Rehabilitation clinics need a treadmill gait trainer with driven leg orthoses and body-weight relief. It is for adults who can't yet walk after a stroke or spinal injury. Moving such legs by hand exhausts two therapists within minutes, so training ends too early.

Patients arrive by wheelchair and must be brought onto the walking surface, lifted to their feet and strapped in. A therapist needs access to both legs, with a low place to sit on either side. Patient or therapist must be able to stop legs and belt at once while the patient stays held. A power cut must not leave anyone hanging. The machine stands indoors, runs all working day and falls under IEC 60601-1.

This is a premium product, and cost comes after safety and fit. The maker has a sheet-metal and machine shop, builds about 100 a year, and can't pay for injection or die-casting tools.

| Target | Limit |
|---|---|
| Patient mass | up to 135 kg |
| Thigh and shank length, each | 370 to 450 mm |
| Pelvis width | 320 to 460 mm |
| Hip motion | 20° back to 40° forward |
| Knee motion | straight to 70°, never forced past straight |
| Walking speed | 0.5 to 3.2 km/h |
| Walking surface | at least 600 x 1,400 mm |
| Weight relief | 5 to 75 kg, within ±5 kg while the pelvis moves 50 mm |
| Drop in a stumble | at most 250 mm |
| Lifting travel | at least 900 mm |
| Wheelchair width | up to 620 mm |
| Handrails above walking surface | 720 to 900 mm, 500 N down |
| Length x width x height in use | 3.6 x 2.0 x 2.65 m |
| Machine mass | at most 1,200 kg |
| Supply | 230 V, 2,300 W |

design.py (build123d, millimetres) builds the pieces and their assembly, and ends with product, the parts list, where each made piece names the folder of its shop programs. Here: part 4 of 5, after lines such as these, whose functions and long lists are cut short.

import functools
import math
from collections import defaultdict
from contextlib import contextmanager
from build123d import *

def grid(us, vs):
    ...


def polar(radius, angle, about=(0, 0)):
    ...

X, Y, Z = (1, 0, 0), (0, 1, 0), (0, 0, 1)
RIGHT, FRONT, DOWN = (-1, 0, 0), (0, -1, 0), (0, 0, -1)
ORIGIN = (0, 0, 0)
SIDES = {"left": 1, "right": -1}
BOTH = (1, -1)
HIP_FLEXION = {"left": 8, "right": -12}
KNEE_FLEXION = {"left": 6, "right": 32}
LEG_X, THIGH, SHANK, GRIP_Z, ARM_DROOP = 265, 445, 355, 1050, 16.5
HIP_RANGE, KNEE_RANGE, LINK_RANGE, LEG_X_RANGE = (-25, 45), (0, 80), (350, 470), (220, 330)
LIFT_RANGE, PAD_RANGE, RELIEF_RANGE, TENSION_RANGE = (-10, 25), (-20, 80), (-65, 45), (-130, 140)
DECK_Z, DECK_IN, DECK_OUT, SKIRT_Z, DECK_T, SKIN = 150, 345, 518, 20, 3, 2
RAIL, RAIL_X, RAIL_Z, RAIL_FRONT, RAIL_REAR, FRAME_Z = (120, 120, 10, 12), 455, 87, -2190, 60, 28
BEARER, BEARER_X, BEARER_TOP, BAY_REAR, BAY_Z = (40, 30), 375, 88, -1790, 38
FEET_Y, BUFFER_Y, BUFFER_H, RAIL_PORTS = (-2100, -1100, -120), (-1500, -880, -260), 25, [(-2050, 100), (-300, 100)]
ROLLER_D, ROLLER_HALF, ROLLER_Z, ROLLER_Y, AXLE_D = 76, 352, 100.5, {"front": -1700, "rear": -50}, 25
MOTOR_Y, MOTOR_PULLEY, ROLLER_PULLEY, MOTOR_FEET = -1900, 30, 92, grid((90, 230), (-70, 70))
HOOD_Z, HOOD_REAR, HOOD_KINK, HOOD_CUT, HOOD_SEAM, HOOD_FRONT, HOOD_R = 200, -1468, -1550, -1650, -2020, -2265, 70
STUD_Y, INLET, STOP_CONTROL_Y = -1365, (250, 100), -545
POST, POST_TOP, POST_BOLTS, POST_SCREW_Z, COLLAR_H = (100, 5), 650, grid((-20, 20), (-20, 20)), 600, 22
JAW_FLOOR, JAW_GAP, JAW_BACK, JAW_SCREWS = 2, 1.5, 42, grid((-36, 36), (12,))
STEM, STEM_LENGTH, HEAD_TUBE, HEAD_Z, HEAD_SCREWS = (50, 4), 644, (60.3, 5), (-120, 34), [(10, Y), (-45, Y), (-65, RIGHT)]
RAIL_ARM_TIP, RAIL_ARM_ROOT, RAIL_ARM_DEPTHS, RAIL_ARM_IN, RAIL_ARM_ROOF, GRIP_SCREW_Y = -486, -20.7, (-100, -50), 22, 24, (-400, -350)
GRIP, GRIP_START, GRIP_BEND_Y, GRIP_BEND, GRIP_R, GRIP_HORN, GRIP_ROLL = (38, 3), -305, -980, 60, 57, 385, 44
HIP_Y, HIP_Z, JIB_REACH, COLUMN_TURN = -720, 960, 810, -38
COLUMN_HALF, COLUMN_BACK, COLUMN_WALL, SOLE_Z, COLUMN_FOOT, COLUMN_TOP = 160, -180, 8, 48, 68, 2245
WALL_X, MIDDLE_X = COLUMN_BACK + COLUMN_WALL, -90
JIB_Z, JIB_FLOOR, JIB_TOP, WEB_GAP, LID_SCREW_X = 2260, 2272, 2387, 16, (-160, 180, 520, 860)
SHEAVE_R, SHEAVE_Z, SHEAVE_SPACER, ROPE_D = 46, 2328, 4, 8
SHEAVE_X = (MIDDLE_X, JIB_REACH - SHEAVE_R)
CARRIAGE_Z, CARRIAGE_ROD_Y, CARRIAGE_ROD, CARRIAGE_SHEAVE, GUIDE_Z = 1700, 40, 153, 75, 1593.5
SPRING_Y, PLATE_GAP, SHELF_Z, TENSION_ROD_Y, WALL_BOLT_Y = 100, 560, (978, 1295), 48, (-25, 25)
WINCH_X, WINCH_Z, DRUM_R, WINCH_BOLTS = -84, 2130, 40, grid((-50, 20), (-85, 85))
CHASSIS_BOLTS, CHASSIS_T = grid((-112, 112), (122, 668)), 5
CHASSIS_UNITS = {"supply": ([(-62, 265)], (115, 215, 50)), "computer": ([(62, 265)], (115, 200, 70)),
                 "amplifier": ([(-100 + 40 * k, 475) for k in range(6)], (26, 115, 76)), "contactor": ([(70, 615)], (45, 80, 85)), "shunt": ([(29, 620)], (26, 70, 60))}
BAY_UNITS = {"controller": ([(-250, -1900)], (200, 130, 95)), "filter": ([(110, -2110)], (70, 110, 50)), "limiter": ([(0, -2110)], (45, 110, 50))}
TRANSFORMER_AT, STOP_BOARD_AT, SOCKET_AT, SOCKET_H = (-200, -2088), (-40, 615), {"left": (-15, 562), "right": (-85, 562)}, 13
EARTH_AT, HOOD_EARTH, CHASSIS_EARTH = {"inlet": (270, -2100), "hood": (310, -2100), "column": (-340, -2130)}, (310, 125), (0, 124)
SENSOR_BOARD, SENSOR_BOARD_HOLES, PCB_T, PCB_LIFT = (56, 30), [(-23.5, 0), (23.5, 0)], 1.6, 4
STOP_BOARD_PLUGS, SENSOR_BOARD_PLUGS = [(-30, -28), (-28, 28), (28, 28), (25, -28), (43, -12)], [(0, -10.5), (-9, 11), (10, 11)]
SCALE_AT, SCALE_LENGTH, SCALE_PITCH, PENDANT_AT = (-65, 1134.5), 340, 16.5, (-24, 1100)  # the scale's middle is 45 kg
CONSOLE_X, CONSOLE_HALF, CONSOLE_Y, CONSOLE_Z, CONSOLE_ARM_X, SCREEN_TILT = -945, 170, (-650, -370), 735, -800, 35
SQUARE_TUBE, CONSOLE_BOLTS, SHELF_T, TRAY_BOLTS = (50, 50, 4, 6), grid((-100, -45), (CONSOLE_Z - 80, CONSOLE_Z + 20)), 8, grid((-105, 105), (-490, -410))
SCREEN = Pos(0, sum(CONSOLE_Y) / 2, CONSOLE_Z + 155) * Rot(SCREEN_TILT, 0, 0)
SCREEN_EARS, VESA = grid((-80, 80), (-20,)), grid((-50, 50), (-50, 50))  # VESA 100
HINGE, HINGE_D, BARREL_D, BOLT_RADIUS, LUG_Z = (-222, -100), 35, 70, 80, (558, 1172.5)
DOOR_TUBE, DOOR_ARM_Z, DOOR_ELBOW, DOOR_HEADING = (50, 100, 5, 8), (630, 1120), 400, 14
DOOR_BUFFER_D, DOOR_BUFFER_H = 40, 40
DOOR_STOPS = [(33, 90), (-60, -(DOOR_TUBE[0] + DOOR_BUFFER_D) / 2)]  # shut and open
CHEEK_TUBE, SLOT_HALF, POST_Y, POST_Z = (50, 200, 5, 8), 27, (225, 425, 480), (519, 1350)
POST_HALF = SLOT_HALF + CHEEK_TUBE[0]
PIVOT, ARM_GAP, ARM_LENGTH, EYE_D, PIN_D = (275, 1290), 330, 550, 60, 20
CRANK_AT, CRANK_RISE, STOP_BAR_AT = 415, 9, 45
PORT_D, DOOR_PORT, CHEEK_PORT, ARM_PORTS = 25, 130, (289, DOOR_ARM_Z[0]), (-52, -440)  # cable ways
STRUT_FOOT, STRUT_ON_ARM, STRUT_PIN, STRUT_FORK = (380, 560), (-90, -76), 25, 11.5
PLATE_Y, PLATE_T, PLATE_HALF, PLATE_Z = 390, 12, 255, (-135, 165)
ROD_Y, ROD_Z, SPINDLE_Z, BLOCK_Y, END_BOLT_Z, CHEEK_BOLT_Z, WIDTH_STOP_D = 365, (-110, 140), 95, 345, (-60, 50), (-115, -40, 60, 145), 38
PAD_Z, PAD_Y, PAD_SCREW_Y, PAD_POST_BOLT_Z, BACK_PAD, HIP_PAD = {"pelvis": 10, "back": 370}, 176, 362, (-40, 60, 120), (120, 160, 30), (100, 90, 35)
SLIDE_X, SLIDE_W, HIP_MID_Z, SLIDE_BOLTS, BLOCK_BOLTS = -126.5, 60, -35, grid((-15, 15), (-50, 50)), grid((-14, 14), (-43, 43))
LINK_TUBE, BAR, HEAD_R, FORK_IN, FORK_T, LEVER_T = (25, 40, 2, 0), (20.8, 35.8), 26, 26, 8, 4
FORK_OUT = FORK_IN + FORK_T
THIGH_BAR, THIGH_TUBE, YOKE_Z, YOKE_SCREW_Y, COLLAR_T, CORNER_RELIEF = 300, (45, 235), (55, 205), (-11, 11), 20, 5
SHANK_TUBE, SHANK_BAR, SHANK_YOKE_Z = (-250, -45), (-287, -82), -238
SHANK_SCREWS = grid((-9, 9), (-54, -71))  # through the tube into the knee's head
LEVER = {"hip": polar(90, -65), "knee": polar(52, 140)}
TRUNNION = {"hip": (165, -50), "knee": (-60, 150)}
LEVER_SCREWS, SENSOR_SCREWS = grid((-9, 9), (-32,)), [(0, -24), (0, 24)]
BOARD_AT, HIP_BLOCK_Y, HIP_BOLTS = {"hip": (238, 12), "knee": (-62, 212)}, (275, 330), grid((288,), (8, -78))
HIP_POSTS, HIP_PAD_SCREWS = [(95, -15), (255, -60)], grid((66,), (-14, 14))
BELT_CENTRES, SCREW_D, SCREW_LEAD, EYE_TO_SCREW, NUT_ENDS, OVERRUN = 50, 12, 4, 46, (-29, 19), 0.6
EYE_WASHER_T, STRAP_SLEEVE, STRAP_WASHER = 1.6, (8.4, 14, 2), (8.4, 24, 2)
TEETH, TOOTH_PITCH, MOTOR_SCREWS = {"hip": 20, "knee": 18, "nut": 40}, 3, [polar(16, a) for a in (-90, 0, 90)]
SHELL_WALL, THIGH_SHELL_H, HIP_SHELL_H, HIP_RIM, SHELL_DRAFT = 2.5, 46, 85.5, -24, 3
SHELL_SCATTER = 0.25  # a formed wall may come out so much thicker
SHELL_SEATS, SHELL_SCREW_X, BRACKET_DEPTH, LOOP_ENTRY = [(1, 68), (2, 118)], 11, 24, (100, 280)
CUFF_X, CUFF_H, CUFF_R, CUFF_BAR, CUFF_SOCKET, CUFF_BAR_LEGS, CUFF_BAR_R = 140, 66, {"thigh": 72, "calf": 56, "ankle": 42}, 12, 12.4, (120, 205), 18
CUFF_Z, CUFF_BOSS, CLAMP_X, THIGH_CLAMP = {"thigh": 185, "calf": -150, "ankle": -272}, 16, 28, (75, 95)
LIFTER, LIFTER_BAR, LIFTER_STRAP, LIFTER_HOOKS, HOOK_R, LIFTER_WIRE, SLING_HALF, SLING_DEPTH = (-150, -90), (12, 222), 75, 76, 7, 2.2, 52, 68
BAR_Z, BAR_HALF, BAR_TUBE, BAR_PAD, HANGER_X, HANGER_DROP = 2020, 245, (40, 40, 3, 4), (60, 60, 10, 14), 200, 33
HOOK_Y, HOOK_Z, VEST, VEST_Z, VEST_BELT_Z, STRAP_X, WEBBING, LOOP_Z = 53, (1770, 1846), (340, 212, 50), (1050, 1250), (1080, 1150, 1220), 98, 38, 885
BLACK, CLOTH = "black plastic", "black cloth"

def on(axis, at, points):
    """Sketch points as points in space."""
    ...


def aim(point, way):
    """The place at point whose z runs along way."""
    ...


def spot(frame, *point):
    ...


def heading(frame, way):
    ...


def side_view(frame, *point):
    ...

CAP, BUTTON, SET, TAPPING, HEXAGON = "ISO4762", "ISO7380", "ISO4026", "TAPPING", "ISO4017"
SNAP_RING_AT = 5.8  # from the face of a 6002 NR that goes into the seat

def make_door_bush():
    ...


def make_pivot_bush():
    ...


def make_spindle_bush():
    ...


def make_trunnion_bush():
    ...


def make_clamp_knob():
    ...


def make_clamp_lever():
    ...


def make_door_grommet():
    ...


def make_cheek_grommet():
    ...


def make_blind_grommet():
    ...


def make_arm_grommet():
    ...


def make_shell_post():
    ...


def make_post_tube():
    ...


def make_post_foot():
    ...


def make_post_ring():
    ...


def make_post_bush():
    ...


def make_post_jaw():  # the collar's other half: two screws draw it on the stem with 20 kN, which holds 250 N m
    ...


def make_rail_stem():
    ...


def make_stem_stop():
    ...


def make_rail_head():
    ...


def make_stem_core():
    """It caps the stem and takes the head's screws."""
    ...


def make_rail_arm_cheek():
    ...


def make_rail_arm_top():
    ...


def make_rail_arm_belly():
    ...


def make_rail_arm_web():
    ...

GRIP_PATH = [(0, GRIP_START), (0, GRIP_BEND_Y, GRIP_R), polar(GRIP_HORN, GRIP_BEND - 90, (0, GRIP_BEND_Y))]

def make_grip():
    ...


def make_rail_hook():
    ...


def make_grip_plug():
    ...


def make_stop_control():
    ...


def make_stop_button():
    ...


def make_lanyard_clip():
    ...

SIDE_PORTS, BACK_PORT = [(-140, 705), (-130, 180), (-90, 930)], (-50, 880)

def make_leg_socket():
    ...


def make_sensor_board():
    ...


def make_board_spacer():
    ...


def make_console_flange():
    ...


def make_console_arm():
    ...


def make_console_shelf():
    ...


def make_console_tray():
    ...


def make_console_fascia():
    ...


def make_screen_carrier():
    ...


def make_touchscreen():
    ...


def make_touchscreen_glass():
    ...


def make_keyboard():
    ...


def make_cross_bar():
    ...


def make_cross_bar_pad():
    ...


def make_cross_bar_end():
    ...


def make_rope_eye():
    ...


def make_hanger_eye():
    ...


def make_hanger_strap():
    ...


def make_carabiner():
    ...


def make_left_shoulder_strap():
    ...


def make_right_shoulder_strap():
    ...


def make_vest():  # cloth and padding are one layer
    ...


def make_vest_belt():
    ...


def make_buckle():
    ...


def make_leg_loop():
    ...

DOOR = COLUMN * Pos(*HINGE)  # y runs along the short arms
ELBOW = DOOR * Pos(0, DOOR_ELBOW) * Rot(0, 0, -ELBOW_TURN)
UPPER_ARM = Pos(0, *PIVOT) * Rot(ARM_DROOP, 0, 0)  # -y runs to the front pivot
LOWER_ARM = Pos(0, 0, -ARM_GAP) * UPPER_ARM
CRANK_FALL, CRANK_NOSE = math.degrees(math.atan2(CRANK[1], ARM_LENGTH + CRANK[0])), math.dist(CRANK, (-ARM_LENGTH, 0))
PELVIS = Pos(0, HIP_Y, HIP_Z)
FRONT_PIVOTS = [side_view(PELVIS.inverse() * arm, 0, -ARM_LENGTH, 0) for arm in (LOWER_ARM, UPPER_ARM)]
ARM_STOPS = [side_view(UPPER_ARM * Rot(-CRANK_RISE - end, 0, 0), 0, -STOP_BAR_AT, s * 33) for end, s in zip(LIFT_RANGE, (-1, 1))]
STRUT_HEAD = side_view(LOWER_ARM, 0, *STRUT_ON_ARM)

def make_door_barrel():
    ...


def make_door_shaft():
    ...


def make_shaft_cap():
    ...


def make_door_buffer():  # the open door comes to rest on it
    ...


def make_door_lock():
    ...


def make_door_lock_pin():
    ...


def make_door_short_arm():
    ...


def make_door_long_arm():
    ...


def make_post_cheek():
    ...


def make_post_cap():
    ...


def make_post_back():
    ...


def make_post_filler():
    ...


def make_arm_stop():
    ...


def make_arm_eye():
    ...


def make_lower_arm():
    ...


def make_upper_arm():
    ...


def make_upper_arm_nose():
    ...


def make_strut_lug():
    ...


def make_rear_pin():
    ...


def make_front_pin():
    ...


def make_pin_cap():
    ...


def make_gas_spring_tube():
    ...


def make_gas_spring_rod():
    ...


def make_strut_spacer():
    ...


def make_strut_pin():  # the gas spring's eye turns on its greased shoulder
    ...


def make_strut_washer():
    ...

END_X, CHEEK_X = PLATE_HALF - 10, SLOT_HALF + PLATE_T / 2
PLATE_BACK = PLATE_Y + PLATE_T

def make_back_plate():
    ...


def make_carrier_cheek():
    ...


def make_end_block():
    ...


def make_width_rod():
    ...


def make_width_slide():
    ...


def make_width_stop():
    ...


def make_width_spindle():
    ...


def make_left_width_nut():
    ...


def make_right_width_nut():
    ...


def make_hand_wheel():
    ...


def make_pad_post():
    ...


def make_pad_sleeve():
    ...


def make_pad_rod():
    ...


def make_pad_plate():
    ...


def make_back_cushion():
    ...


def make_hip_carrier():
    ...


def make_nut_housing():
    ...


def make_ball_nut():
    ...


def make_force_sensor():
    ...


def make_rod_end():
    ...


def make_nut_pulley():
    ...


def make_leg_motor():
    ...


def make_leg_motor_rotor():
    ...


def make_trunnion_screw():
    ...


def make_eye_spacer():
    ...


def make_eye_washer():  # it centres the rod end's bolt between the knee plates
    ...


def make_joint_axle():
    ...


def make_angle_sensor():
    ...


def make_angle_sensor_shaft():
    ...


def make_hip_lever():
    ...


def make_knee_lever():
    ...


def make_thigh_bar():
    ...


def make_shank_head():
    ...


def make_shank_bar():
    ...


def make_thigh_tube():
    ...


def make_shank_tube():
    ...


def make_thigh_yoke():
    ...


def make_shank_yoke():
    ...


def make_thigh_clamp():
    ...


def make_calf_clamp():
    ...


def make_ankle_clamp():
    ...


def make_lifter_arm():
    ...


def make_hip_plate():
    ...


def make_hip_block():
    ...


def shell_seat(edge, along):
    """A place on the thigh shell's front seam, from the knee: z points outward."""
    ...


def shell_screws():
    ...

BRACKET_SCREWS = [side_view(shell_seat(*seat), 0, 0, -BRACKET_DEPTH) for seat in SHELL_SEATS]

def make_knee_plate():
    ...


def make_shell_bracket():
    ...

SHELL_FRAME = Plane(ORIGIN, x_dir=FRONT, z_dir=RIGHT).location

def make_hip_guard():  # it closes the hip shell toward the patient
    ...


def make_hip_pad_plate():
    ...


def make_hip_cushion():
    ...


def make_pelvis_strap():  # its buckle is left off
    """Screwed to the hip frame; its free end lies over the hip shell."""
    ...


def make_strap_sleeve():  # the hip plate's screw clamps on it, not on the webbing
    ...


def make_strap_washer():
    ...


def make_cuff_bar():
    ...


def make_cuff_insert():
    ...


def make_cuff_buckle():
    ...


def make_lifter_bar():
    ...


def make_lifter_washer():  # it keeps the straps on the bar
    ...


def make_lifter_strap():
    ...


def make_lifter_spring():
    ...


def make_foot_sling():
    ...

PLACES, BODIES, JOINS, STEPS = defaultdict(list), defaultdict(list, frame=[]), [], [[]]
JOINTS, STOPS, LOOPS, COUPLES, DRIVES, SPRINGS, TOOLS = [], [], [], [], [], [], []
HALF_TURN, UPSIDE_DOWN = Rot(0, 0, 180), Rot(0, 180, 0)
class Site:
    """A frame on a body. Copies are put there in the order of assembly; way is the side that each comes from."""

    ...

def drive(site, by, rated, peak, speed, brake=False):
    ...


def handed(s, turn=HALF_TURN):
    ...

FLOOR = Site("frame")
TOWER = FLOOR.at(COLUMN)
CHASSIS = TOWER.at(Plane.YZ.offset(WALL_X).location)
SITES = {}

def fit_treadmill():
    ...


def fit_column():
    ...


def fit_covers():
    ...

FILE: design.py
def fit_handrail(side, s):
    post = FLOOR.at(Pos(s * RAIL_X, 0))
    with post.group(f"{side} post"):
        tube = post.put(make_post_tube)
        post.put(make_post_foot, Pos(0, 0, DECK_Z), DOWN, weld=tube)
        post.put(make_post_ring, Pos(0, 0, DECK_Z), DOWN, glue=tube)
    post.screws(CAP, 10, 25, on(Z, DECK_Z + 12, POST_BOLTS))
    collar, foot = post.at(Pos(0, 0, POST_TOP) * Rot(0, 0, 90)), HEAD_Z[1] - STEM_LENGTH
    travel = [POST_TOP + COLLAR_H - GRIP_Z - HEAD_Z[0], POST_TOP - 110 - GRIP_Z - foot - 8]
    # With the lever open the stem swivels without a stop; the turn's range is that of the width settings
    rail = SITES[side, "rail"] = post.joint(f"{side} handrail", "turn-slide", Pos(0, 0, GRIP_Z), Z, range={"slide": travel, "turn": [-4, 4]})
    with post.group(f"{side} stem", Z, 300):
        stem = rail.put(make_rail_stem)
        stop = rail.put(make_stem_stop, Pos(0, 0, foot), DOWN, weld=stem)
        bush = collar.put(make_post_bush)
    for way in (X, RIGHT):
        post.screws(BUTTON, 6, 16, [(way[0] * POST[0] / 2, 0, POST_SCREW_Z)], way)
    jaw, (outer, inner) = collar.put(make_post_jaw, way=X), on(X, JAW_BACK, JAW_SCREWS[::s])
    collar.screws(CAP, 10, 60, [inner], X, [(65, 0, 0), (0, 0, 100), (400, 0, 0)])
    collar.put(make_clamp_lever, aim(outer, X) * Rot(0, 0, -90), X, 70)
    with rail.group(f"{side} rail arm", Z, 170):
        head = rail.put(make_rail_head)
        top = rail.put(make_rail_arm_top, way=FRONT, weld=head)
        webs = rail.row(make_rail_arm_web, [Pos(0, y) for y in (RAIL_ARM_TIP, GRIP_START - 20)], DOWN, weld=top)
        cheeks = [rail.put(make_rail_arm_cheek, Pos(k * (RAIL_ARM_IN + 1.5), 0), (k, 0, 0), weld=[head, top, webs[0]]) for k in BOTH]
        rise = math.degrees(math.atan2(RAIL_ARM_DEPTHS[0] - RAIL_ARM_DEPTHS[1], RAIL_ARM_ROOT - RAIL_ARM_TIP))
        rail.put(make_rail_arm_belly, Pos(0, RAIL_ARM_TIP, RAIL_ARM_DEPTHS[1]) * Rot(rise, 0, 0), DOWN, weld=cheeks)
    rail.put(make_stem_core, travel=130)
    for z, way in HEAD_SCREWS:
        if way == (s, 0, 0):
            hook = rail.at(Plane((0, 0, z), x_dir=way, z_dir=Y).location)
            with hook.group("rail hook", X, 40):
                hook.put(make_rail_hook)
                hook.nuts(8, [(HEAD_TUBE[0] / 2, 0, 0)], X, RIGHT, locking=False)
        else:
            rail.screws(BUTTON, 8, 25, [Vector(0, 0, z) + Vector(way) * HEAD_TUBE[0] / 2], way)
    horn = rail.at(Rot(0, -90 - s * GRIP_ROLL, 0))
    with rail.group(f"{side} grip", FRONT, 200):
        grip = horn.put(make_grip)
        if s < 0:
            rail.put(make_stop_control, Pos(0, STOP_CONTROL_Y), Y, 300, clamp=grip)
            rail.put(make_stop_button, Pos(0, STOP_CONTROL_Y), None)
    tip = (*polar(1, GRIP_BEND - 90), 0)
    horn.put(make_grip_plug, aim((*GRIP_PATH[-1], 0), tip), tip, press=grip)
    rail.screws(SET, 8, 50, [(0, y, HEAD_Z[1] + 0.3) for y in GRIP_SCREW_Y])
    rail.entry["holds_by"] = [jaw, stem]
    rail.ends_on((head, bush), (stop, bush), ".slide")
    if s < 0:
        lanyard = SITES["lanyard"] = rail.joint("lanyard", "hinge", Pos(-10, STOP_CONTROL_Y - 24, -195), Z, slack=True)  # the clip dangles on its cord
        lanyard.put(make_lanyard_clip, way=FRONT)


def fit_console():
    with TOWER.group("console arm", FRONT):
        flange = TOWER.put(make_console_flange)
        arm = FLOOR.put(make_console_arm, Pos(CONSOLE_ARM_X, 0, CONSOLE_Z - SHELF_T - SQUARE_TUBE[0] / 2), FRONT, weld=flange)
        FLOOR.put(make_console_shelf, Pos(CONSOLE_X, 0, CONSOLE_Z), weld=arm)
    TOWER.screws(CAP, 8, 20, on(Y, -COLUMN_HALF - 10, CONSOLE_BOLTS), FRONT)
    desk = SITES["desk"] = FLOOR.at(Pos(CONSOLE_X, 0))
    with desk.group("keyboard tray"):
        tray = desk.put(make_console_tray)
        desk.put(make_console_fascia, Pos(0, CONSOLE_Y[0]), FRONT, weld=tray)
        desk.put(make_keyboard, Pos(0, CONSOLE_Y[0] + 66, CONSOLE_Z + SKIN))
        desk.screws(BUTTON, 4, 10, [(s * 120, CONSOLE_Y[0] + 66, CONSOLE_Z) for s in BOTH], DOWN)
    desk.screws(BUTTON, 8, 10, on(Z, CONSOLE_Z + SKIN, TRAY_BOLTS), comes=[(0, 0, 80), (0, -300, 0)])
    screen = desk.at(SCREEN)
    with screen.group("touchscreen"):
        screen.put(make_screen_carrier)
        screen.put(make_touchscreen)
        screen.put(make_touchscreen_glass, way=None)
        screen.screws(BUTTON, 4, 10, on(Z, -SKIN, VESA), DOWN)
    for s in BOTH:
        screen.screws(TAPPING, 3.5, 9.5, on(X, s * CONSOLE_HALF, SCREEN_EARS), (s, 0, 0))


def fit_pin(site, piece, half, y, z):
    site.put(piece, aim((-half, y, z), RIGHT), RIGHT, 300)
    site.put(make_pin_cap, aim((half, y, z), X), X)
    site.screws(BUTTON, 8, 16, [(half + 4, y, z)], X)  # with thread locker


def fit_door():
    hinge = FLOOR.at(DOOR)
    parked = {"door lock": 12, "lift": LIFT_RANGE[1], "hip width": (LEG_X_RANGE[0] - LEG_X) * 90, "left handrail.slide": -250, "right handrail.slide": -250,
              **{f"{side} hip": HIP_RANGE[0] - HIP_FLEXION[side] for side in SIDES}}
    door = hinge.joint("door", "hinge", axis=Z, range=[0, 90], after=parked)
    post = SITES["door"] = FLOOR.at(body="door")
    shut, wide = on(Z, LUG_Z[0] + 20, DOOR_STOPS)
    stops = [*hinge.screws(CAP, 10, 20, [shut]), hinge.put(make_door_buffer, Pos(wide))]
    hinge.screws(CAP, 10, 60, [Vector(wide) + Vector(Z) * DOOR_BUFFER_H])
    with door.group("door", (-1, 1, 0)):
        cheeks = post.row(make_post_cheek, [Pos(s * (SLOT_HALF + POST_HALF) / 2, (POST_Y[0] + POST_Y[1]) / 2) for s in BOTH])
        post.put(make_post_filler, Pos(0, POST_Y[0] + 8), FRONT, weld=cheeks)
        post.put(make_post_back, way=Y, weld=cheeks)
        post.put(make_post_cap, Pos(0, 0, POST_Z[0] - 6), DOWN, weld=cheeks)
        post.put(make_post_cap, Pos(0, 0, POST_Z[1]), weld=cheeks)
        arms, barrels = [], []
        for z in DOOR_ARM_Z:
            long = post.put(make_door_long_arm, ELBOW * Pos(0, 0, z), RIGHT, weld=cheeks[1])
            arms.append(door.put(make_door_short_arm, Pos(0, 0, z), FRONT, weld=long))
            barrels.append(door.put(make_door_barrel, Pos(0, 0, z), FRONT, weld=arms[-1]))
        for z, barrel in zip(DOOR_ARM_Z, barrels):
            for s in BOTH:
                door.put(make_door_bush, aim((0, 0, z + s * DOOR_TUBE[1] / 2), (0, 0, s)), (0, 0, s), press=barrel)
        for piece, z, arm in zip((make_door_grommet, make_blind_grommet), DOOR_ARM_Z, arms):
            door.put(piece, Pos(0, DOOR_PORT, z + DOOR_TUBE[1] / 2), snap=arm)
        post.put(make_cheek_grommet, aim((-SLOT_HALF, *CHEEK_PORT), X), [(52, 0, 0), (0, -150, 0)], snap=cheeks[1])
        post.put(make_blind_grommet, aim((POST_HALF, *CHEEK_PORT), X), X, snap=cheeks[0])
    hinge.put(make_door_shaft, Pos(0, 0, LUG_Z[0]))
    for z, way in ((LUG_Z[1] + 20, Z), (LUG_Z[0], DOWN)):
        hinge.put(make_shaft_cap, aim((0, 0, z), way), way)
        hinge.screws(BUTTON, 8, 16, [(0, 0, z + 4 * way[2])], way)
    lock = hinge.joint("door lock", "slide", Pos(0, BOLT_RADIUS, LUG_Z[1] + 20), Z, range=[0, 12])
    case, pin = lock.at(body="frame").put(make_door_lock), lock.put(make_door_lock_pin, way=None)
    lock.ends_on((pin, case), (pin, case))
    door.entry["holds_by"] = [pin, arms[1]]
    door.ends_on((arms[0], stops[0]), (arms[0], stops[1]))

    upper = post.joint("lift", "hinge", UPPER_ARM, RIGHT, range=list(LIFT_RANGE), holds_by=["Gas spring tube-1", "Gas spring rod-1"],
                       after={"winch drum": -210, **{f"{side} thigh length": LINK_RANGE[0] - THIGH for side in SIDES}})
    lower = SITES["lower arm"] = post.joint("lower arm", "hinge", LOWER_ARM, RIGHT)
    rear, nose = Rot(-CRANK_RISE, 0, 0), Pos(0, -ARM_LENGTH) * Rot(CRANK_FALL, 0, 0)
    for arm, ends in ((upper, (rear, nose)), (lower, (Pos(), Pos(0, -ARM_LENGTH)))):
        with arm.group(arm.body, FRONT):
            if arm is upper:
                tubes = [arm.put(make_upper_arm, rear)]
                tubes.append(arm.put(make_upper_arm_nose, nose, FRONT, weld=tubes[0]))
            else:
                tubes = 2 * [arm.put(make_lower_arm)]
                arm.row(make_strut_lug, [Pos(s * 9.5, *STRUT_ON_ARM) for s in BOTH], DOWN, weld=tubes[0])
            eyes = [arm.at(end).put(make_arm_eye, aim(ORIGIN, X) * Rot(0, 0, 90 * s), (0, s, 0), weld=tube) for end, s, tube in zip(ends, BOTH, tubes)]
            for end, eye in zip(ends, eyes):
                for s in BOTH:
                    arm.at(end).put(make_pivot_bush, aim((25 * s, 0, 0), (s, 0, 0)), (s, 0, 0), press=eye)
            if arm is lower:
                arm.row(make_arm_grommet, [aim((0, y, -SQUARE_TUBE[1] / 2), DOWN) for y in ARM_PORTS], DOWN, snap=tubes[0])
        fit_pin(post, make_rear_pin, POST_HALF, *side_view(arm.frame, *ORIGIN))
    bars = post.row(make_arm_stop, [aim(p, X) for p in on(X, 0.1 - SLOT_HALF, ARM_STOPS[:1])], (0, -1, -0.3)) + post.row(make_arm_stop, [aim(p, X) for p in on(X, 0.1 - SLOT_HALF, ARM_STOPS[1:])], FRONT)
    post.screws(CAP, 10, 170, on(X, POST_HALF, ARM_STOPS), X)
    post.nuts(10, on(X, -POST_HALF, ARM_STOPS), RIGHT)
    upper.ends_on(("Upper arm-1", bars[0]), ("Upper arm-1", bars[1]))
    push, length = (0, STRUT_HEAD[0] - STRUT_FOOT[0], STRUT_HEAD[1] - STRUT_FOOT[1]), math.dist(STRUT_HEAD, STRUT_FOOT)
    tube = post.joint("gas spring", "hinge", aim((0, *STRUT_FOOT), Vector(push).normalized()))
    rod = tube.joint("gas spring rod", "slide", Pos(0, 0, length), Z)
    tube.put(make_gas_spring_tube, way=[(0, 0, -30), (0, -250, -150)])
    rod.put(make_gas_spring_rod, way=None)
    post.row(make_strut_spacer, [aim((7.5 * s, *STRUT_FOOT), (s, 0, 0)) for s in BOTH], DOWN)
    post.screws(CAP, 10, 170, [(-POST_HALF, *STRUT_FOOT)], RIGHT)
    post.nuts(10, [(POST_HALF, *STRUT_FOOT)], X)
    lower.put(make_strut_washer, aim((-STRUT_FORK, *STRUT_ON_ARM), RIGHT), RIGHT)
    lower.put(make_strut_pin, aim((STRUT_FORK, *STRUT_ON_ARM), RIGHT), RIGHT, 45)
    lower.nuts(8, [(STRUT_FORK, *STRUT_ON_ARM)], X)
    LOOPS.append({"between": [rod.body, lower.body], "at": rod.point(*ORIGIN), "axis": list(X)})
    upper.joint("carrier", "hinge", Pos(0, -ARM_LENGTH))
    LOOPS.append({"between": ["carrier", lower.body], "at": lower.point(0, -ARM_LENGTH, 0), "axis": list(X)})

def fit_pelvis():
    frame = SITES["pelvis"] = Site("carrier", PELVIS)
    spindle = frame.joint("hip width", "hinge", Pos(0, ROD_Y, SPINDLE_Z), range=[(x - LEG_X) * 90 for x in LEG_X_RANGE])
    with frame.group("pelvis frame", FRONT):
        frame.put(make_back_plate)
        frame.row(make_carrier_cheek, [Pos(s * CHEEK_X, 0) for s in BOTH], Y)
        frame.screws(BUTTON, 6, 25, on(Y, PLATE_Y, grid((-CHEEK_X, CHEEK_X), CHEEK_BOLT_Z)), FRONT)
        post = frame.put(make_pad_post, way=Y)
        frame.screws(BUTTON, 8, 30, on(Y, PLATE_Y, grid((0,), PAD_POST_BOLT_Z)), FRONT)
        frame.row(make_pad_sleeve, [aim((0, PLATE_BACK, z), FRONT) for z in PAD_Z.values()], FRONT, press=post)
        with frame.group("width slides", FRONT):
            frame.row(make_width_rod, [aim((-PLATE_HALF, ROD_Y, z), X) for z in ROD_Z])
            stop = frame.put(make_width_stop, aim((0, ROD_Y, ROD_Z[1]), X), X)
            frame.screws(SET, 6, 8, [(0, ROD_Y - PIN_D / 2 - 8, ROD_Z[1])], FRONT)
            screw = spindle.put(make_width_spindle, aim(ORIGIN, X), X)
            for (side, s), piece in zip(SIDES.items(), (make_left_width_nut, make_right_width_nut)):
                slide = SITES[side, "slide"] = frame.joint(f"{side} slide", "slide", Pos(s * LEG_X, 0), (s, 0, 0))
                block = slide.at(Pos(s * SLIDE_X, 0))
                with block.group(f"{side} slide", (s, 0, 0)):
                    body = block.put(make_width_slide)
                    bushes = [block.row(make_pivot_bush, [aim((k * SLIDE_W / 2, ROD_Y, z), (k, 0, 0)) for z in ROD_Z], (k, 0, 0), press=body)[1] for k in (-s, s)]
                    nut = block.put(piece, aim((-20, ROD_Y, SPINDLE_Z), X), X)
                    block.screws(SET, 6, 6, [(0, ROD_Y - 18, SPINDLE_Z)], FRONT)
                COUPLES.append({"follows": slide.body, "drive": spindle.body, "ratio": 1 / 90, "between": [nut, screw], "unit": True})
                with frame.group(f"{side} end block", (s, 0, 0)):
                    end = frame.put(make_end_block, Pos(s * END_X, 0))
                    frame.put(make_spindle_bush, aim((s * (END_X - 10), ROD_Y, SPINDLE_Z), (-s, 0, 0)), (-s, 0, 0), press=end)
            for z, k in zip(ROD_Z, (-1, 1)):
                frame.screws(SET, 6, 12, [(s * END_X, ROD_Y, z + k * (PIN_D / 2 + 12)) for s in BOTH], (0, 0, k))
        frame.screws(CAP, 8, 30, on(Y, PLATE_BACK, grid((-END_X, END_X), END_BOLT_Z)), Y)
        wheel = spindle.at(aim((-PLATE_HALF - 28, 0, 0), RIGHT))
        wheel.put(make_hand_wheel)
        wheel.screws(SET, 6, 6, [(12, 0, 9)], X)
    spindle.ends_on((bushes[0], stop), (bushes[1], end))
    spindle.entry["holds_by"] = [nut, screw]
    for y, z in FRONT_PIVOTS:
        fit_pin(frame, make_front_pin, SLOT_HALF + PLATE_T, y, z)
    for which, z in PAD_Z.items():
        rest = frame.joint(f"{which} pad", "slide", Pos(0, PAD_Y, z), Y, range=list(PAD_RANGE))
        face = rest.at(aim(ORIGIN, FRONT) * Rot(0, 0, 90 * (which == "pelvis")))
        with rest.group(rest.body, FRONT):
            rod = rest.put(make_pad_rod, aim(ORIGIN, Y))
            plate = face.put(make_pad_plate)
            face.screws(BUTTON, 8, 20, [(0, 0, 6)])
            face.put(make_back_cushion, Pos(0, 0, 6), glue=plate)
        knob = frame.put(make_clamp_knob, aim((-8, PAD_SCREW_Y, z), RIGHT), [(-20, 0, 0), (0, 0, 40), (0, -100, 0), (0, 0, 700)])
        rest.entry["holds_by"] = [knob, rod]
        rest.ends_on((rod, knob), (rod, knob))


def fit_board(site, piece, fixing):
    site.row(make_board_spacer, [Pos(*p) for p in fixing])
    site.put(piece, Pos(0, 0, PCB_LIFT))
    site.screws(CAP, 3, 10, on(Z, PCB_LIFT + PCB_T, fixing))


def fit_socket(site):
    site.put(make_leg_socket)
    site.screws(CAP, 3, 6, on(Z, 2, SENSOR_BOARD_HOLES))


def fit_levers(link, bar, joint, s):
    """Two lever plates on the link's head, and the axle through all three."""
    face = BAR[0] / 2 + LEVER_T
    for k in BOTH:
        link.put(make_hip_lever if joint == "hip" else make_knee_lever, Pos(k * (face - LEVER_T / 2), 0), (k, 0, 0))
        link.screws(BUTTON, 6, 12, on(X, k * face, LEVER_SCREWS), (k, 0, 0))
    return link.put(make_joint_axle, aim(ORIGIN, (s, 0, 0)), (s, 0, 0), press=bar)


def fit_fork_plate(fork, link, axle, joint, k, with_board):
    with fork.group(f"{link.body} plate {'a' if with_board else 'b'}", (k, 0, 0)):
        plate = fork.put(make_hip_plate if joint == "hip" else make_knee_plate, Pos(k * (FORK_IN + FORK_T / 2), 0))
        fork.bearing("6002", (k * (FORK_IN + SNAP_RING_AT), 0, 0), (-k, 0, 0), (link.body, axle), (fork.body, plate))
        fork.put(make_trunnion_bush, aim((k * FORK_IN, *TRUNNION[joint]), (-k, 0, 0)), (-k, 0, 0), press=plate)
        inside = fork.at(aim((k * FORK_IN, *BOARD_AT[joint]), (-k, 0, 0)))
        if with_board:
            fit_board(inside, make_sensor_board, SENSOR_BOARD_HOLES)
        elif joint == "hip":
            fit_socket(inside)


def fit_actuator(fork, link, joint, way):
    """Motor, belt and driven nut swing on trunnions; the screw pushes the lever through the force sensor."""
    start, eye = Vector(0, *TRUNNION[joint]), spot(fork.frame.inverse() * link.frame, 0, *LEVER[joint])
    push = (eye - start).normalized()
    housing = SITES[link.body, "housing"] = fork.joint(f"{link.body} actuator", "hinge", Plane(start, x_dir=(0, push.Z, -push.Y), z_dir=push).location, Y)
    screw = SITES[link.body, "screw"] = housing.joint(f"{link.body} screw", "slide", Pos(0, 0, (eye - start).length), Z)
    nut = housing.joint(f"{link.body} nut", "hinge", axis=Z)
    rotor = housing.joint(f"{link.body} rotor", "hinge", Pos(BELT_CENTRES, 0), Z)
    with fork.group(housing.body, way):
        case = housing.put(make_nut_housing)
        races = [housing.bearing("71805", (0, 0, 8 * k), (0, 0, k), (nut.body, None), (housing.body, case)) for k in BOTH]
        pair = [nut.put(make_ball_nut, press=races), screw.put(f"{joint.capitalize()} ball screw", way=None)]
        large = nut.put(make_nut_pulley, way=DOWN)
        nut.screws(SET, 4, 6, [(-16, 0, -23)], RIGHT)
        motor = housing.put(make_leg_motor, Pos(BELT_CENTRES, 0)), rotor.put(make_leg_motor_rotor, way=None)
        housing.screws(BUTTON, 3, 10, [(BELT_CENTRES + x, y, -15) for x, y in MOTOR_SCREWS], DOWN)
        small = rotor.put(f"{joint.capitalize()} motor pulley", way=DOWN)
        rotor.screws(SET, 3, 4, [(7, 0, -32)], X)
        belt = housing.put(f"{joint.capitalize()} toothed belt", Pos(0, 0, -27.5), "wound")
        screw.put(make_force_sensor)  # this and the rod end hold the screw's 2.2 N m: 12 N m and thread locker on both
        screw.put(make_rod_end)
    link.row(make_eye_spacer, [aim((6 * k, *LEVER[joint]), (k, 0, 0)) for k in BOTH], DOWN if joint == "hip" else FRONT)
    head = -BAR[0] / 2 - LEVER_T
    if joint == "knee":
        link.put(make_eye_washer, aim((head, *LEVER[joint]), RIGHT), RIGHT)
        head -= EYE_WASHER_T
    link.screws(CAP, 8, 40, [(head, *LEVER[joint])], RIGHT)
    link.nuts(8, [(BAR[0] / 2 + LEVER_T, *LEVER[joint])], X)
    LOOPS.append({"between": [screw.body, link.body], "at": screw.point(*ORIGIN), "axis": list(X)})
    COUPLES.append({"follows": nut.body, "drive": screw.body, "ratio": -360 / SCREW_LEAD, "between": pair, "unit": True})
    COUPLES.append({"follows": rotor.body, "drive": nut.body, "between": [small, large], "belt": belt})
    # 0.18 N m (1 at peak) x 40 / 18 on a lead of 4 at 90% is 565 N (3.1 kN) at the knee, and x 40 / 20 it is 509 N (2.8 kN) at the hip; the figures are those at the full lever, which shortens by up to a third at the range's end
    drive(link, motor, *{"hip": (46, 254, 161), "knee": (29, 160, 250)}[joint])


def fit_sensor(fork, link, axle, joint, s):
    for k in BOTH:
        fork.at(body=f"{link.body} actuator").put(make_trunnion_screw, aim((25 * k, *TRUNNION[joint]), (k, 0, 0)), (k, 0, 0))  # with thread locker
    place = aim((s * FORK_OUT, 0, 0), (s, 0, 0))
    fork.put(make_angle_sensor, place, (s, 0, 0))
    link.put(make_angle_sensor_shaft, place, None, press=axle)
    fork.screws(BUTTON, 4, 10, on(X, s * (FORK_OUT + 3), SENSOR_SCREWS), (s, 0, 0))


def fit_cuff(site, which, s, bar_y, up):
    """A square L-bar, whose short leg lies along up, with the hoop behind the patient's leg and the band round its front. On a short thigh it is set 55 lower."""
    r, z = CUFF_R[which], CUFF_Z[which]
    corner = (0 if which == "thigh" else s * CLAMP_X, bar_y, z)
    cuff = site.at(Pos(-s * CUFF_X, bar_y - r - CUFF_BOSS, z))
    with site.group(f"{site.body} cuff", [(0, 0, 45), (-150 * s, 0, 0)] if which == "thigh" else Y):
        site.put(make_cuff_bar, Plane(corner, x_dir=(-s, 0, 0), z_dir=Vector(-s, 0, 0).cross(Vector(up))).location)
        hoop = cuff.put(f"{which.capitalize()} hoop", way=(-s, 0, 0))
        cuff.put(make_cuff_insert, aim((0, r + 24, 0), Y), Y, press=hoop)
        cuff.put(make_clamp_knob, aim((0, r + CUFF_BOSS + CUFF_BAR / 2, 0), Y), Y)
        turn = Rot(0, 0, -90 - 50 * s)
        buckle = cuff.at(turn).put(make_cuff_buckle, aim((r + 3.75, 0, 0), X), X)
        cuff.put(f"{which.capitalize()} band", turn * Rot(0, 0, 5), "threaded", glue=hoop, clamp=buckle)  # it clings to hook tape that is glued in the hoop
    if which == "thigh":
        site.put(make_clamp_knob, aim((0, bar_y + CUFF_BAR / 2, THIGH_CLAMP[1]), Y), Y)
    else:
        site.put(make_clamp_knob, aim((s * (CLAMP_X + CUFF_BAR / 2), 0, z), (s, 0, 0)), (s, 0, 0))
    return hoop, cuff


def fit_leg(side, s):
    frame, flexed, bent = SITES[side, "slide"], HIP_FLEXION[side], KNEE_FLEXION[side]
    hip = frame.joint(f"{side} hip", "hinge", Rot(-flexed, 0, 0), RIGHT, range=[end - flexed for end in HIP_RANGE])
    thigh = hip.joint(f"{side} thigh length", "slide", Pos(0, 0, -THIGH), DOWN, range=[end - THIGH for end in LINK_RANGE])
    knee = thigh.joint(f"{side} knee", "hinge", Rot(bent, 0, 0), range=[end - bent for end in KNEE_RANGE])
    shank = knee.joint(f"{side} shank length", "slide", Pos(0, 0, LINK_RANGE[0] - SHANK), DOWN, range=[end - SHANK for end in LINK_RANGE], after={"lift": 10})
    SITES[side, "hip"], SITES[side, "thigh"] = hip, thigh
    with frame.group(f"{side} leg", FRONT):
        with thigh.group(f"{side} knee"):
            tube = thigh.put(make_thigh_tube)
            thigh.put(make_thigh_clamp, Pos(0, 0, THIGH_CLAMP[1]), weld=tube)
            for z, way in zip(YOKE_Z, (DOWN, Z)):
                thigh.put(make_thigh_yoke, Pos(0, 0, z), way, weld=tube)
            with knee.group(f"{side} shank", DOWN):
                tube = knee.put(make_shank_tube)
                knee.put(make_lifter_arm, Pos(0, 0, LIFTER[1]), DOWN, weld=tube)
                knee.put(make_calf_clamp, Pos(0, 0, CUFF_Z["calf"]) * handed(s), DOWN, weld=tube)
                knee.put(make_shank_yoke, Pos(0, 0, SHANK_YOKE_Z), DOWN, weld=tube)
                head = knee.put(make_shank_head)
                for k in BOTH:
                    knee.screws(BUTTON, 6, 12, on(X, k * LINK_TUBE[0] / 2, SHANK_SCREWS), (k, 0, 0))  # with thread locker
                axle = fit_levers(knee, head, "knee", s)
            fit_actuator(thigh, knee, "knee", FRONT)
            for k in BOTH:
                fit_fork_plate(thigh, knee, axle, "knee", k, k == s)
                thigh.screws(BUTTON, 5, 20, on(X, k * FORK_OUT, grid(YOKE_SCREW_Y, YOKE_Z)), (k, 0, 0))
            fit_sensor(thigh, knee, axle, "knee", s)
            thigh.row(make_shell_bracket, [shell_seat(*seat) for seat in SHELL_SEATS], FRONT)
            for k in BOTH:
                thigh.screws(TAPPING, 3.5, 19, on(X, k * FORK_OUT, BRACKET_SCREWS), (k, 0, 0))
        with hip.group(f"{side} thigh bar"):
            bar = hip.put(make_thigh_bar)
            axle = fit_levers(hip, bar, "hip", s)
        knob = thigh.put(make_clamp_knob, aim((0, BAR[1] / 2 - 2, YOKE_Z[1]), Y), Y)
        thigh.entry["holds_by"] = [knob, bar]
        thigh.ends_on((knob, bar), (knob, bar))
        fit_actuator(frame, hip, "hip", Y)
        frame.put(make_hip_block, way=Y)
        for k in BOTH:
            fit_fork_plate(frame, hip, axle, "hip", k, k == s)
        frame.screws(BUTTON, 8, 25, on(X, s * FORK_OUT, HIP_BOLTS), (s, 0, 0))
        frame.screws(BUTTON, 8, 25, on(X, -s * FORK_OUT, HIP_BOLTS[1:]), (-s, 0, 0))
        fit_sensor(frame, hip, axle, "hip", s)
        frame.put(make_hip_carrier, Pos(0, 0, HIP_MID_Z) * handed(s, UPSIDE_DOWN), Y)
        frame.screws(BUTTON, 8, 30, [(x, BLOCK_Y, HIP_MID_Z + z) for x, z in BLOCK_BOLTS], Y)
        rest = frame.at(aim((-s * FORK_OUT, 0, 0), (-s, 0, 0)))
        plate = rest.put(make_hip_pad_plate)
        rest.screws(BUTTON, 5, 12, on(Z, 6, HIP_PAD_SCREWS))
        rest.put(make_hip_cushion, Pos(0, 0, 6), glue=plate)
        frame.put(make_hip_guard, Pos(-s * (FORK_OUT + 1), 0), (-s, 0, 0))
        frame.screws(BUTTON, 4, 10, on(X, -s * (FORK_OUT + 2), HIP_POSTS), (-s, 0, 0))
        frame.row(make_shell_post, [aim(p, (s, 0, 0)) for p in on(X, s * FORK_OUT, HIP_POSTS)], (s, 0, 0))
        frame.put(f"{side.capitalize()} hip shell", Pos(s * HIP_RIM, 0) * (Plane.YZ.location if s > 0 else SHELL_FRAME), (s, 0, 0))
        frame.screws(BUTTON, 4, 10, on(X, s * (HIP_RIM + HIP_SHELL_H + SHELL_SCATTER), HIP_POSTS), (s, 0, 0))
        frame.put(make_pelvis_strap, Pos(0, HIP_BOLTS[0][0]) * handed(s))
        anchor = frame.at(aim((-s * FORK_OUT, *HIP_BOLTS[0]), (-s, 0, 0)))
        anchor.put(make_strap_sleeve)
        anchor.put(make_strap_washer, Pos(0, 0, STRAP_SLEEVE[2]))
        anchor.screws(BUTTON, 8, 25, [(0, 0, STRAP_SLEEVE[2] + STRAP_WASHER[2])])
        for k in BOTH:
            thigh.put(f"{side.capitalize()} {'outer' if k == s else 'inner'} shell", Plane.YZ.location if k > 0 else SHELL_FRAME, (k, 0, 0))
        for place in shell_screws():
            thigh.at(place).screws(TAPPING, 3.5, 13, [(0, 0, SHELL_SCATTER)])
        with shank.group(f"{side} shank bar", DOWN):
            bar = shank.put(make_shank_bar)
            shank.put(make_ankle_clamp, Pos(0, 0, CUFF_Z["ankle"]) * handed(s), DOWN, weld=bar)
        knob = knee.put(make_clamp_knob, aim((0, BAR[1] / 2 - 2, SHANK_YOKE_Z), Y), Y)
        shank.entry["holds_by"] = [knob, bar]
        shank.ends_on((bar, knob), (bar, knob))
        fit_cuff(thigh, "thigh", s, THIGH_CLAMP[0], DOWN)
        fit_cuff(knee, "calf", s, CUFF_R["calf"] + CUFF_BOSS, FRONT)
        hoop, cuff = fit_cuff(shank, "ankle", s, CUFF_R["ankle"] + CUFF_BOSS, FRONT)
        TOOLS.append({"on": hoop, "at": cuff.point(*ORIGIN), "payload_kg": 8})  # shank and foot of a 135 kg patient; the three cuffs share the leg's weight
        lifter = knee.at(Pos(0, *LIFTER))
        rod = lifter.put(make_lifter_bar, aim((12 * s, 0, 0), (-s, 0, 0)), (-s, 0, 0))
        lifter.screws(SET, 6, 10, [(0, -LIFTER_BAR[0] / 2 - 10, 0)], FRONT)
        springs = []
        for k in BOTH:
            x = -s * CUFF_X + k * SLING_HALF
            springs.append(lifter.put(make_lifter_spring, Pos(x, 0, -LIFTER_STRAP - HOOK_R), FRONT))
            lifter.put(make_lifter_strap, Pos(x, 0), "threaded", tie=[rod, springs[-1]])  # a loop of adjustable length, with the spring hooked in its eyelet
        lifter.put(make_foot_sling, Pos(-s * CUFF_X, 0, -LIFTER_STRAP - LIFTER_HOOKS - 2 * HOOK_R), "threaded", rests=springs)
        tip = lifter.at(aim((s * (12 - LIFTER_BAR[1]), 0, 0), (-s, 0, 0)))
        tip.put(make_lifter_washer)
        tip.screws(BUTTON, 6, 12, [(0, 0, 1.6)])
    frame.screws(CAP, 8, 30, [(s * (SLIDE_X + x), HIP_BLOCK_Y[1], HIP_MID_Z + z) for x, z in SLIDE_BOLTS], FRONT)


def fit_harness():
    rope = FLOOR.joint("hoist", "cord", Pos(0, HIP_Y, JIB_Z), DOWN, range=[-150, 850])
    site = SITES["harness"] = Site(rope.body, Pos(0, HIP_Y))
    top = site.at(Pos(0, 0, BAR_Z))
    with site.group("cross bar", FRONT):
        bar = top.put(make_cross_bar)
        foam = top.put(make_cross_bar_pad, way=X, glue=bar)
        for s in BOTH:
            top.put(make_cross_bar_end, handed(s) * Pos(BAR_HALF, 0), (s, 0, 0), glue=foam)
        top.put(make_rope_eye, Pos(0, 0, BAR_TUBE[1] / 2))
        top.nuts(10, [(0, 0, -BAR_TUBE[1] / 2)], DOWN)
        eyes = top.row(make_hanger_eye, [aim((s * HANGER_X, 0, -BAR_TUBE[1] / 2), DOWN) for s in BOTH], DOWN)
        top.screws(BUTTON, 8, 55, [(s * HANGER_X, 0, BAR_TUBE[1] / 2) for s in BOTH])  # with thread locker
    with site.group("harness", FRONT):
        vest = site.put(make_vest)
        site.row(make_leg_loop, [Pos(s * 50, 0) for s in BOTH], DOWN, sew=vest)
        for z in VEST_BELT_Z:
            buckle = site.put(make_buckle, aim((0, -VEST[1] / 2 - 4, z), FRONT), FRONT)
            site.put(make_vest_belt, Pos(0, 0, z), "threaded", sew=vest, clamp=buckle)
    for s, eye in zip(BOTH, eyes):
        hooks = site.row(make_carabiner, [aim((s * HANGER_X, k * HOOK_Y, sum(HOOK_Z) / 2), X) for k in BOTH], (s, 0, 0))
        hanger = site.put(make_hanger_strap, Pos(s * HANGER_X, 0), "threaded", rests=eye)  # it runs through the eye's slot
        JOINS.extend([hook, hanger, "rests"] for hook in hooks)  # each is hooked through its two straps and screwed shut
        for k in BOTH:
            site.put(make_left_shoulder_strap if s == k else make_right_shoulder_strap, handed(k), "threaded", sew=vest)
    COUPLES.append({"follows": rope.body, "drive": "winch drum", "ratio": math.radians(DRUM_R), "drum": "Winch drum-1"})
    DRIVES.append({"joint": "winch drum", "by": ["Winch-1", "Winch drum-1"], "rated": 80, "peak": 120, "speed": 72, "brake": True})
    TOOLS.append({"on": bar, "at": top.point(*ORIGIN), "payload_kg": 135})


def fit_all():
    fit_treadmill()
    fit_column()
    fit_covers()
    fit_console()
    fit_door()
    fit_pelvis()
    for side, s in SIDES.items():
        fit_leg(side, s)
    fit_harness()
    for side, s in SIDES.items():
        fit_handrail(side, s)


def cable(d, finish, *points):
    return {"d": d, "finish": finish, "through": [[site.body, site.point(*p), site.way(way)] for site, p, way in points]}


def terminal(unit, k=0, shift=0):
    """The terminal strip of a boxed unit in the column or under the hood."""
    (ats, size), base = (CHASSIS_UNITS[unit], CHASSIS_T) if unit in CHASSIS_UNITS else (BAY_UNITS[unit], BAY_Z)
    return ats[k][0] + shift, ats[k][1], base + size[2] + 10


def socket_top(side, shift):
    return SOCKET_AT[side][0] + shift, SOCKET_AT[side][1], CHASSIS_T + SOCKET_H


def jumper(site, d, finish, start, end, height):
    run = Vector(*end[:2]) - Vector(*start[:2])
    return cable(d, finish, (site, start, Z), (site, Vector(*start[:2], height) + run / 2, run), (site, end, DOWN))


def ropes():
    carriage, r, rope = SITES["carriage"], SHEAVE_R, "#e9dcd8 fabric"
    outlet = (TOWER, (JIB_REACH, 0, JIB_Z), DOWN)
    # One rope, in two runs; its turns on the drum and the splice at the eye are left off
    return [cable(ROPE_D, rope, outlet, (SITES["harness"], (0, 0, BAR_Z + 66), DOWN)),
            cable(ROPE_D, rope, (TOWER, (MIDDLE_X + r, 0, WINCH_Z), DOWN), (carriage, (r, 0, CARRIAGE_SHEAVE), DOWN), (carriage, (0, 0, CARRIAGE_SHEAVE - r), RIGHT), (carriage, (-r, 0, CARRIAGE_SHEAVE), Z),
                  (TOWER, (MIDDLE_X - r, 0, SHEAVE_Z), Z), (TOWER, (MIDDLE_X, 0, SHEAVE_Z + r), X), (TOWER, (SHEAVE_X[1], 0, SHEAVE_Z + r), X), (TOWER, (JIB_REACH, 0, SHEAVE_Z), DOWN), outlet)]


def supply_cables():
    black, grey, earth = "black rubber", "grey rubber", "#9bbf30 rubber"
    (front, z), (rear, _) = RAIL_PORTS
    coil, inlet = (*TRANSFORMER_AT, BAY_Z + 100), (INLET[0], HOOD_FRONT + 30, INLET[1])
    board = [(STOP_BOARD_AT[0] + x, STOP_BOARD_AT[1] + y, CHASSIS_T + PCB_LIFT + PCB_T + 6) for x, y in STOP_BOARD_PLUGS]

    def through_rail(k, y=0):
        high = z + 5 * k
        return [(FLOOR, (-400, front + y, high), RIGHT), (FLOOR, (y - RAIL_X, front + 60, high), Y), (FLOOR, (y - RAIL_X, rear - 55, high), Y), (FLOOR, (-510, rear + y, high), RIGHT),
                (TOWER, (10, y - 45, high + 10), RIGHT), *([(TOWER, (-45, -40 * k, 180), Z)] if k else [])]

    def lug(which):
        x, y = EARTH_AT[which]
        return FLOOR, (x, y - math.copysign(20, x), BAY_Z + 3), Y
    return [cable(8, black, (FLOOR, inlet, Y), (FLOOR, (INLET[0] - 5, RAIL_FRONT + 10, INLET[1] + 5), Y), (FLOOR, (170, -2115, 150), RIGHT), (FLOOR, terminal("filter", shift=15), DOWN)),
            cable(3.5, earth, (FLOOR, (*inlet[:2], INLET[1] - 14), Y), (FLOOR, (INLET[0], RAIL_FRONT + 5, INLET[1] - 14), Y), lug("inlet")),
            cable(3.5, earth, (FLOOR, (HOOD_EARTH[0], HOOD_FRONT + DECK_T + 3, HOOD_EARTH[1] - 20), DOWN), (FLOOR, (INLET[0] + 12, RAIL_FRONT - 12, INLET[1] - 10), Y), lug("hood")),
            cable(3.5, earth, lug("column"), *through_rail(0, 7), (CHASSIS, (CHASSIS_EARTH[0], CHASSIS_EARTH[1] + 16, CHASSIS_T + 5), DOWN)),
            jumper(FLOOR, 8, black, terminal("filter", shift=-15), terminal("limiter", shift=10), 140),
            jumper(FLOOR, 8, black, terminal("limiter", shift=-10), (coil[0] + 60, *coil[1:]), 175),
            jumper(FLOOR, 8, black, (coil[0], coil[1] + 60, coil[2]), terminal("controller"), 182),
            cable(8, black, (FLOOR, terminal("controller", shift=70), Z), (FLOOR, (-130, MOTOR_Y, 178), X), (FLOOR, (0, MOTOR_Y, ROLLER_Z + 20), X)),
            cable(8, black, (FLOOR, (coil[0] - 92, front - 4, z + 5), RIGHT), *through_rail(1), (CHASSIS, (-90, 225, 115), Y), (CHASSIS, terminal("supply", shift=-35), DOWN)),
            cable(6, grey, (FLOOR, terminal("controller", shift=-70), Z), (FLOOR, (-322, -1950, 175), FRONT), (FLOOR, (-335, -2010, 125), (0, -1, -1)), *through_rail(-1), (CHASSIS, (0, 330, 125), Y),
                  (CHASSIS, (-15, 520, 125), Y), (CHASSIS, board[3], DOWN)),
            cable(4, grey, (FLOOR, terminal("controller", shift=-82), Z), (FLOOR, (-334, -1950, 175), FRONT), (FLOOR, (-345, -2020, 132), (0, -1, -1)), *through_rail(0, -7), (TOWER, (-35, -52, 180), Z),
                  (CHASSIS, (-10, 225, 130), (1, 1, 0)), (CHASSIS, terminal("computer", shift=-23), DOWN)),
            jumper(CHASSIS, 7, "red rubber", terminal("supply", shift=35), terminal("contactor", shift=-8), 148),
            jumper(CHASSIS, 5, black, terminal("supply", shift=15), terminal("computer", shift=-30), 115),
            jumper(CHASSIS, 4, black, terminal("supply", shift=-15), board[0], 135),
            jumper(CHASSIS, 4, black, board[2], terminal("contactor"), 135),
            jumper(CHASSIS, 4, grey, terminal("computer", shift=22), board[4], 135),
            jumper(CHASSIS, 5, "red rubber", terminal("contactor", shift=10), terminal("shunt"), 120),
            *(jumper(CHASSIS, 5, "red rubber", terminal("contactor", shift=10), terminal("amplifier", k, 4), 130) for k in range(6)),
            *(jumper(CHASSIS, 4, grey, terminal("computer", shift=6 * k - 15), terminal("amplifier", k, -4), 120) for k in range(6)),
            *(jumper(CHASSIS, 5, black, terminal("amplifier", 1 + s + k), socket_top(side, 26 * k - 13), 110) for side, s in SIDES.items() for k in range(2)),
            *(jumper(CHASSIS, 5, grey, terminal("computer", shift=3 * s - 42), socket_top(side, 7), 145) for side, s in SIDES.items())]


def column_cables():
    black, grey, rail, screen = "black rubber", "grey rubber", SITES["right", "rail"], SITES["desk"].at(SCREEN)
    console, lead, pendant = [[(TOWER, (x, y - COLUMN_HALF, z), Y) for y in (-26, 6)] for x, z in SIDE_PORTS]
    coil = rail.at(Pos(-55, STOP_CONTROL_Y + 62, -90) * Rot(-4, 7, 0))
    stop_plug = (STOP_BOARD_AT[0] + STOP_BOARD_PLUGS[1][0], STOP_BOARD_AT[1] + STOP_BOARD_PLUGS[1][1], CHASSIS_T + PCB_LIFT + PCB_T + 6)
    return [cable(8, black, (CHASSIS, terminal("amplifier", 5), Z), (TOWER, (-35, 125, 560), Z), (TOWER, (-35, 135, 1700), Z), (TOWER, (-60, 138, WINCH_Z - 240), Z), (TOWER, (WINCH_X - 10, 115, WINCH_Z - 190), (-1, -1, 0))),
            cable(7, black, (CHASSIS, terminal("amplifier", 4), Z), (TOWER, (-35, 45, 560), Z), (TOWER, (MIDDLE_X, 0, SHELF_Z[0] - 195), Z)),
            cable(4, grey, (TOWER, (SHEAVE_X[1], -WEB_GAP - 34, SHEAVE_Z), FRONT), (TOWER, (SHEAVE_X[1] - 40, -70, SHEAVE_Z), RIGHT), (TOWER, (0, -60, SHEAVE_Z), RIGHT), (TOWER, (-60, -60, JIB_FLOOR), DOWN),
                  (TOWER, (-58, -64, COLUMN_TOP - 15), DOWN), (TOWER, (-30, -138, 2050), DOWN), (TOWER, (-30, -138, 420), DOWN), (CHASSIS, (20, 280, 140), X), (CHASSIS, terminal("computer", shift=30), DOWN)),
            cable(7, grey, (screen, ORIGIN, DOWN), (screen, (0, 60, -45), Y), (SITES["desk"], (20, CONSOLE_Y[1] + 25, CONSOLE_Z + 40), DOWN), *console, (TOWER, (-60, -90, 660), DOWN), (CHASSIS, (20, 380, 140), FRONT),
                  (CHASSIS, terminal("computer", shift=40), DOWN)),
            cable(3.5, grey, (SITES["desk"], (60, CONSOLE_Y[0] + 126, CONSOLE_Z + 11), Y), (screen, (20, 0, -60), (-0.5, 0, 1)), (screen, (10, 0, 0), Z)),
            cable(5, "white rubber", (TOWER, (PENDANT_AT[0], -COLUMN_HALF - 16, PENDANT_AT[1] - 80), DOWN), (TOWER, (-70, -COLUMN_HALF - 48, 960), DOWN), *pendant, (TOWER, (-85, -132, 890), DOWN),
                  (TOWER, (-40, -130, 700), DOWN), (CHASSIS, (40, 380, 148), FRONT), (CHASSIS, terminal("computer", shift=48), DOWN)),
            cable(5, black, (rail, (-43, STOP_CONTROL_Y + 34, 15), Y), (rail, (-50, STOP_CONTROL_Y + 62, -30), DOWN),
                  *((coil, (*polar(14, 120 * k), -4.5 * k), (*polar(1, 120 * k + 90), -0.15)) for k in range(78)),
                  (FLOOR, (-570, -560, 400), DOWN), (FLOOR, (-595, -610, 90), DOWN), (FLOOR, (-680, -560, 8), (-1, 0.8, 0)), (TOWER, (-120, -250, 40), (-0.3, 0, 1)), *lead, (TOWER, (-90, -136, 240), Z),
                  (TOWER, (-90, -136, 600), Z), (CHASSIS, stop_plug, DOWN)),
            cable(3, CLOTH, (rail, (-30, STOP_CONTROL_Y - 24, -15), DOWN), (SITES["lanyard"], ORIGIN, DOWN), (SITES["lanyard"], (0, 0, -60), DOWN))]


def leg_cables(side, s):
    """From the leg socket through the door and the lower arm to the hip, then in three loops to the knee, with a slack bow at the door's hinge, in the back post and in the hip shell."""
    black, grey = "black rubber", "#8d9094 rubber"
    door, post, arm, frame, thigh = Site("door", DOOR), SITES["door"], SITES["lower arm"], SITES[side, "slide"], SITES[side, "thigh"]
    hip, knee, z, e = SITES[f"{side} hip", "housing"], SITES[f"{side} knee", "housing"], DOOR_ARM_Z[0], 5 * s

    def plug(joint, k):
        return s * (FORK_IN - PCB_LIFT - PCB_T - 4), BOARD_AT[joint][0] + SENSOR_BOARD_PLUGS[k][0], BOARD_AT[joint][1] - s * SENSOR_BOARD_PLUGS[k][1]

    def socket(shift):
        return frame, (s * (SOCKET_H - FORK_IN), BOARD_AT["hip"][0] + shift, BOARD_AT["hip"][1]), (s, 0, 0)

    def loop(k):
        lift, (forward, high) = 6 * k, LOOP_ENTRY
        return [socket(-5 * k), (frame, (s * 16, 200, lift - 4), FRONT), (frame, (s * 45, 135, 5 + lift), FRONT), (frame, (s * 44, 84, 46 + lift), FRONT),
                (frame, (s * 52, 20, lift - 8), FRONT), (frame, (s * 42, -55, lift - 25), (0, -1, -0.4)),
                (thigh, (0, -forward - 7 * k, high + 15), DOWN), (thigh, (0, -forward - 7 * k + 3, high - 15), (0, 0.3, -1))]
    leads = [cable(9, black, (CHASSIS, socket_top(side, -2), Z), (TOWER, (-100, BACK_PORT[0] + 4 * e, 620), Z), (TOWER, (-80, BACK_PORT[0] + e, 800), Z), (TOWER, (COLUMN_BACK, BACK_PORT[0] + e, BACK_PORT[1]), RIGHT),
                   (door, (e - 15, DOOR_PORT - 15, BACK_PORT[1] + 20), (0, 1, 0.1)), (door, (e, DOOR_PORT + 50, z + 180), DOWN),
                   (door, (e, DOOR_PORT, z + 50), DOWN), (door, (e, DOOR_PORT + 60, z + e), Y), (door, (0, DOOR_ELBOW - 40, z + e), Y), *((post, spot(ELBOW, 0, y, z + e), heading(ELBOW, Y)) for y in (40, 250, 450)),
                   (post, (-POST_HALF, CHEEK_PORT[0], z + e), X), (post, (-SLOT_HALF, CHEEK_PORT[0], z + e), X), (post, (e, 262, z + 60), Z), (post, (s * 20, 268, 755), (0, 0.8, 1)), (post, (s * 20, 315, 825), Z),
                   (arm, (e, ARM_PORTS[0], -32), (0, -0.3, 1)),
                   (arm, (e, ARM_PORTS[0] - 50, 5), FRONT), (arm, (e, ARM_PORTS[1] + 45, 5), FRONT), (arm, (e, ARM_PORTS[1], -28), (0, -0.3, -1)), (SITES["pelvis"], (s * 110, 470, -250), (s, -1, 0)),
                   (frame, (0, 290, -245), FRONT), (frame, (0, 230, -150), Z), (frame, (-s * 18, 236, -50), Z), (frame, (-s * 19, BOARD_AT["hip"][0], BOARD_AT["hip"][1] - 7), Z)),
             cable(5, grey, socket(12), (frame, plug("hip", 0), (s, 0, 0))),
             cable(5, black, socket(-12), (hip, (BELT_CENTRES + 32, 0, 0), Z), (hip, (BELT_CENTRES + 30, 0, 50), Z), (hip, (BELT_CENTRES + 16, 0, 70), RIGHT)),
             cable(5, grey, *loop(-1), (thigh, (s * 17, -78, 242), (0, 0.6, -1)), (thigh, plug("knee", 0), DOWN))]
    for k, y in ((0, 1), (1, -1)):  # the knee motor's power and its encoder
        leads.append(cable(5, grey, *loop(k), (knee, (34, 16 * y, -62), Z), (knee, (44, 31 * y, -10), Z), (knee, (BELT_CENTRES, 30 * y, 50), Z), (knee, (BELT_CENTRES, 16 * y, 70), (0, -y, 0))))
    for joint, fork, housing in (("hip", frame, hip), ("knee", thigh, knee)):
        rod, window = SITES[f"{side} {joint}", "screw"], {"hip": (188, -4), "knee": (-26, 170)}[joint]
        out = Vector(0, *window).normalized()
        leads += [cable(3, grey, (rod, (0, -12 * s, -34), (0, -s, -1)), (housing, (-22, -19 * s, 42), DOWN), *((housing, (-29, -19 * s, z), DOWN) for z in (16, -16)), (housing, (-22, -19 * s, -42), (1, 0, -1)), (fork, plug(joint, 1), (s, 0, 1))),
                  cable(3, grey, (fork, Vector(s * 42, 0, 0) + out * 18, out), (fork, Vector(s * 39, *window) - out * 30, out), (fork, (s * 24, *window), out + Vector(-s, 0, 0)), (fork, plug(joint, 2), (s, 0, 1)))]
    return leads


def cables():
    return ropes() + supply_cables() + column_cables() + [lead for side, s in SIDES.items() for lead in leg_cables(side, s)]
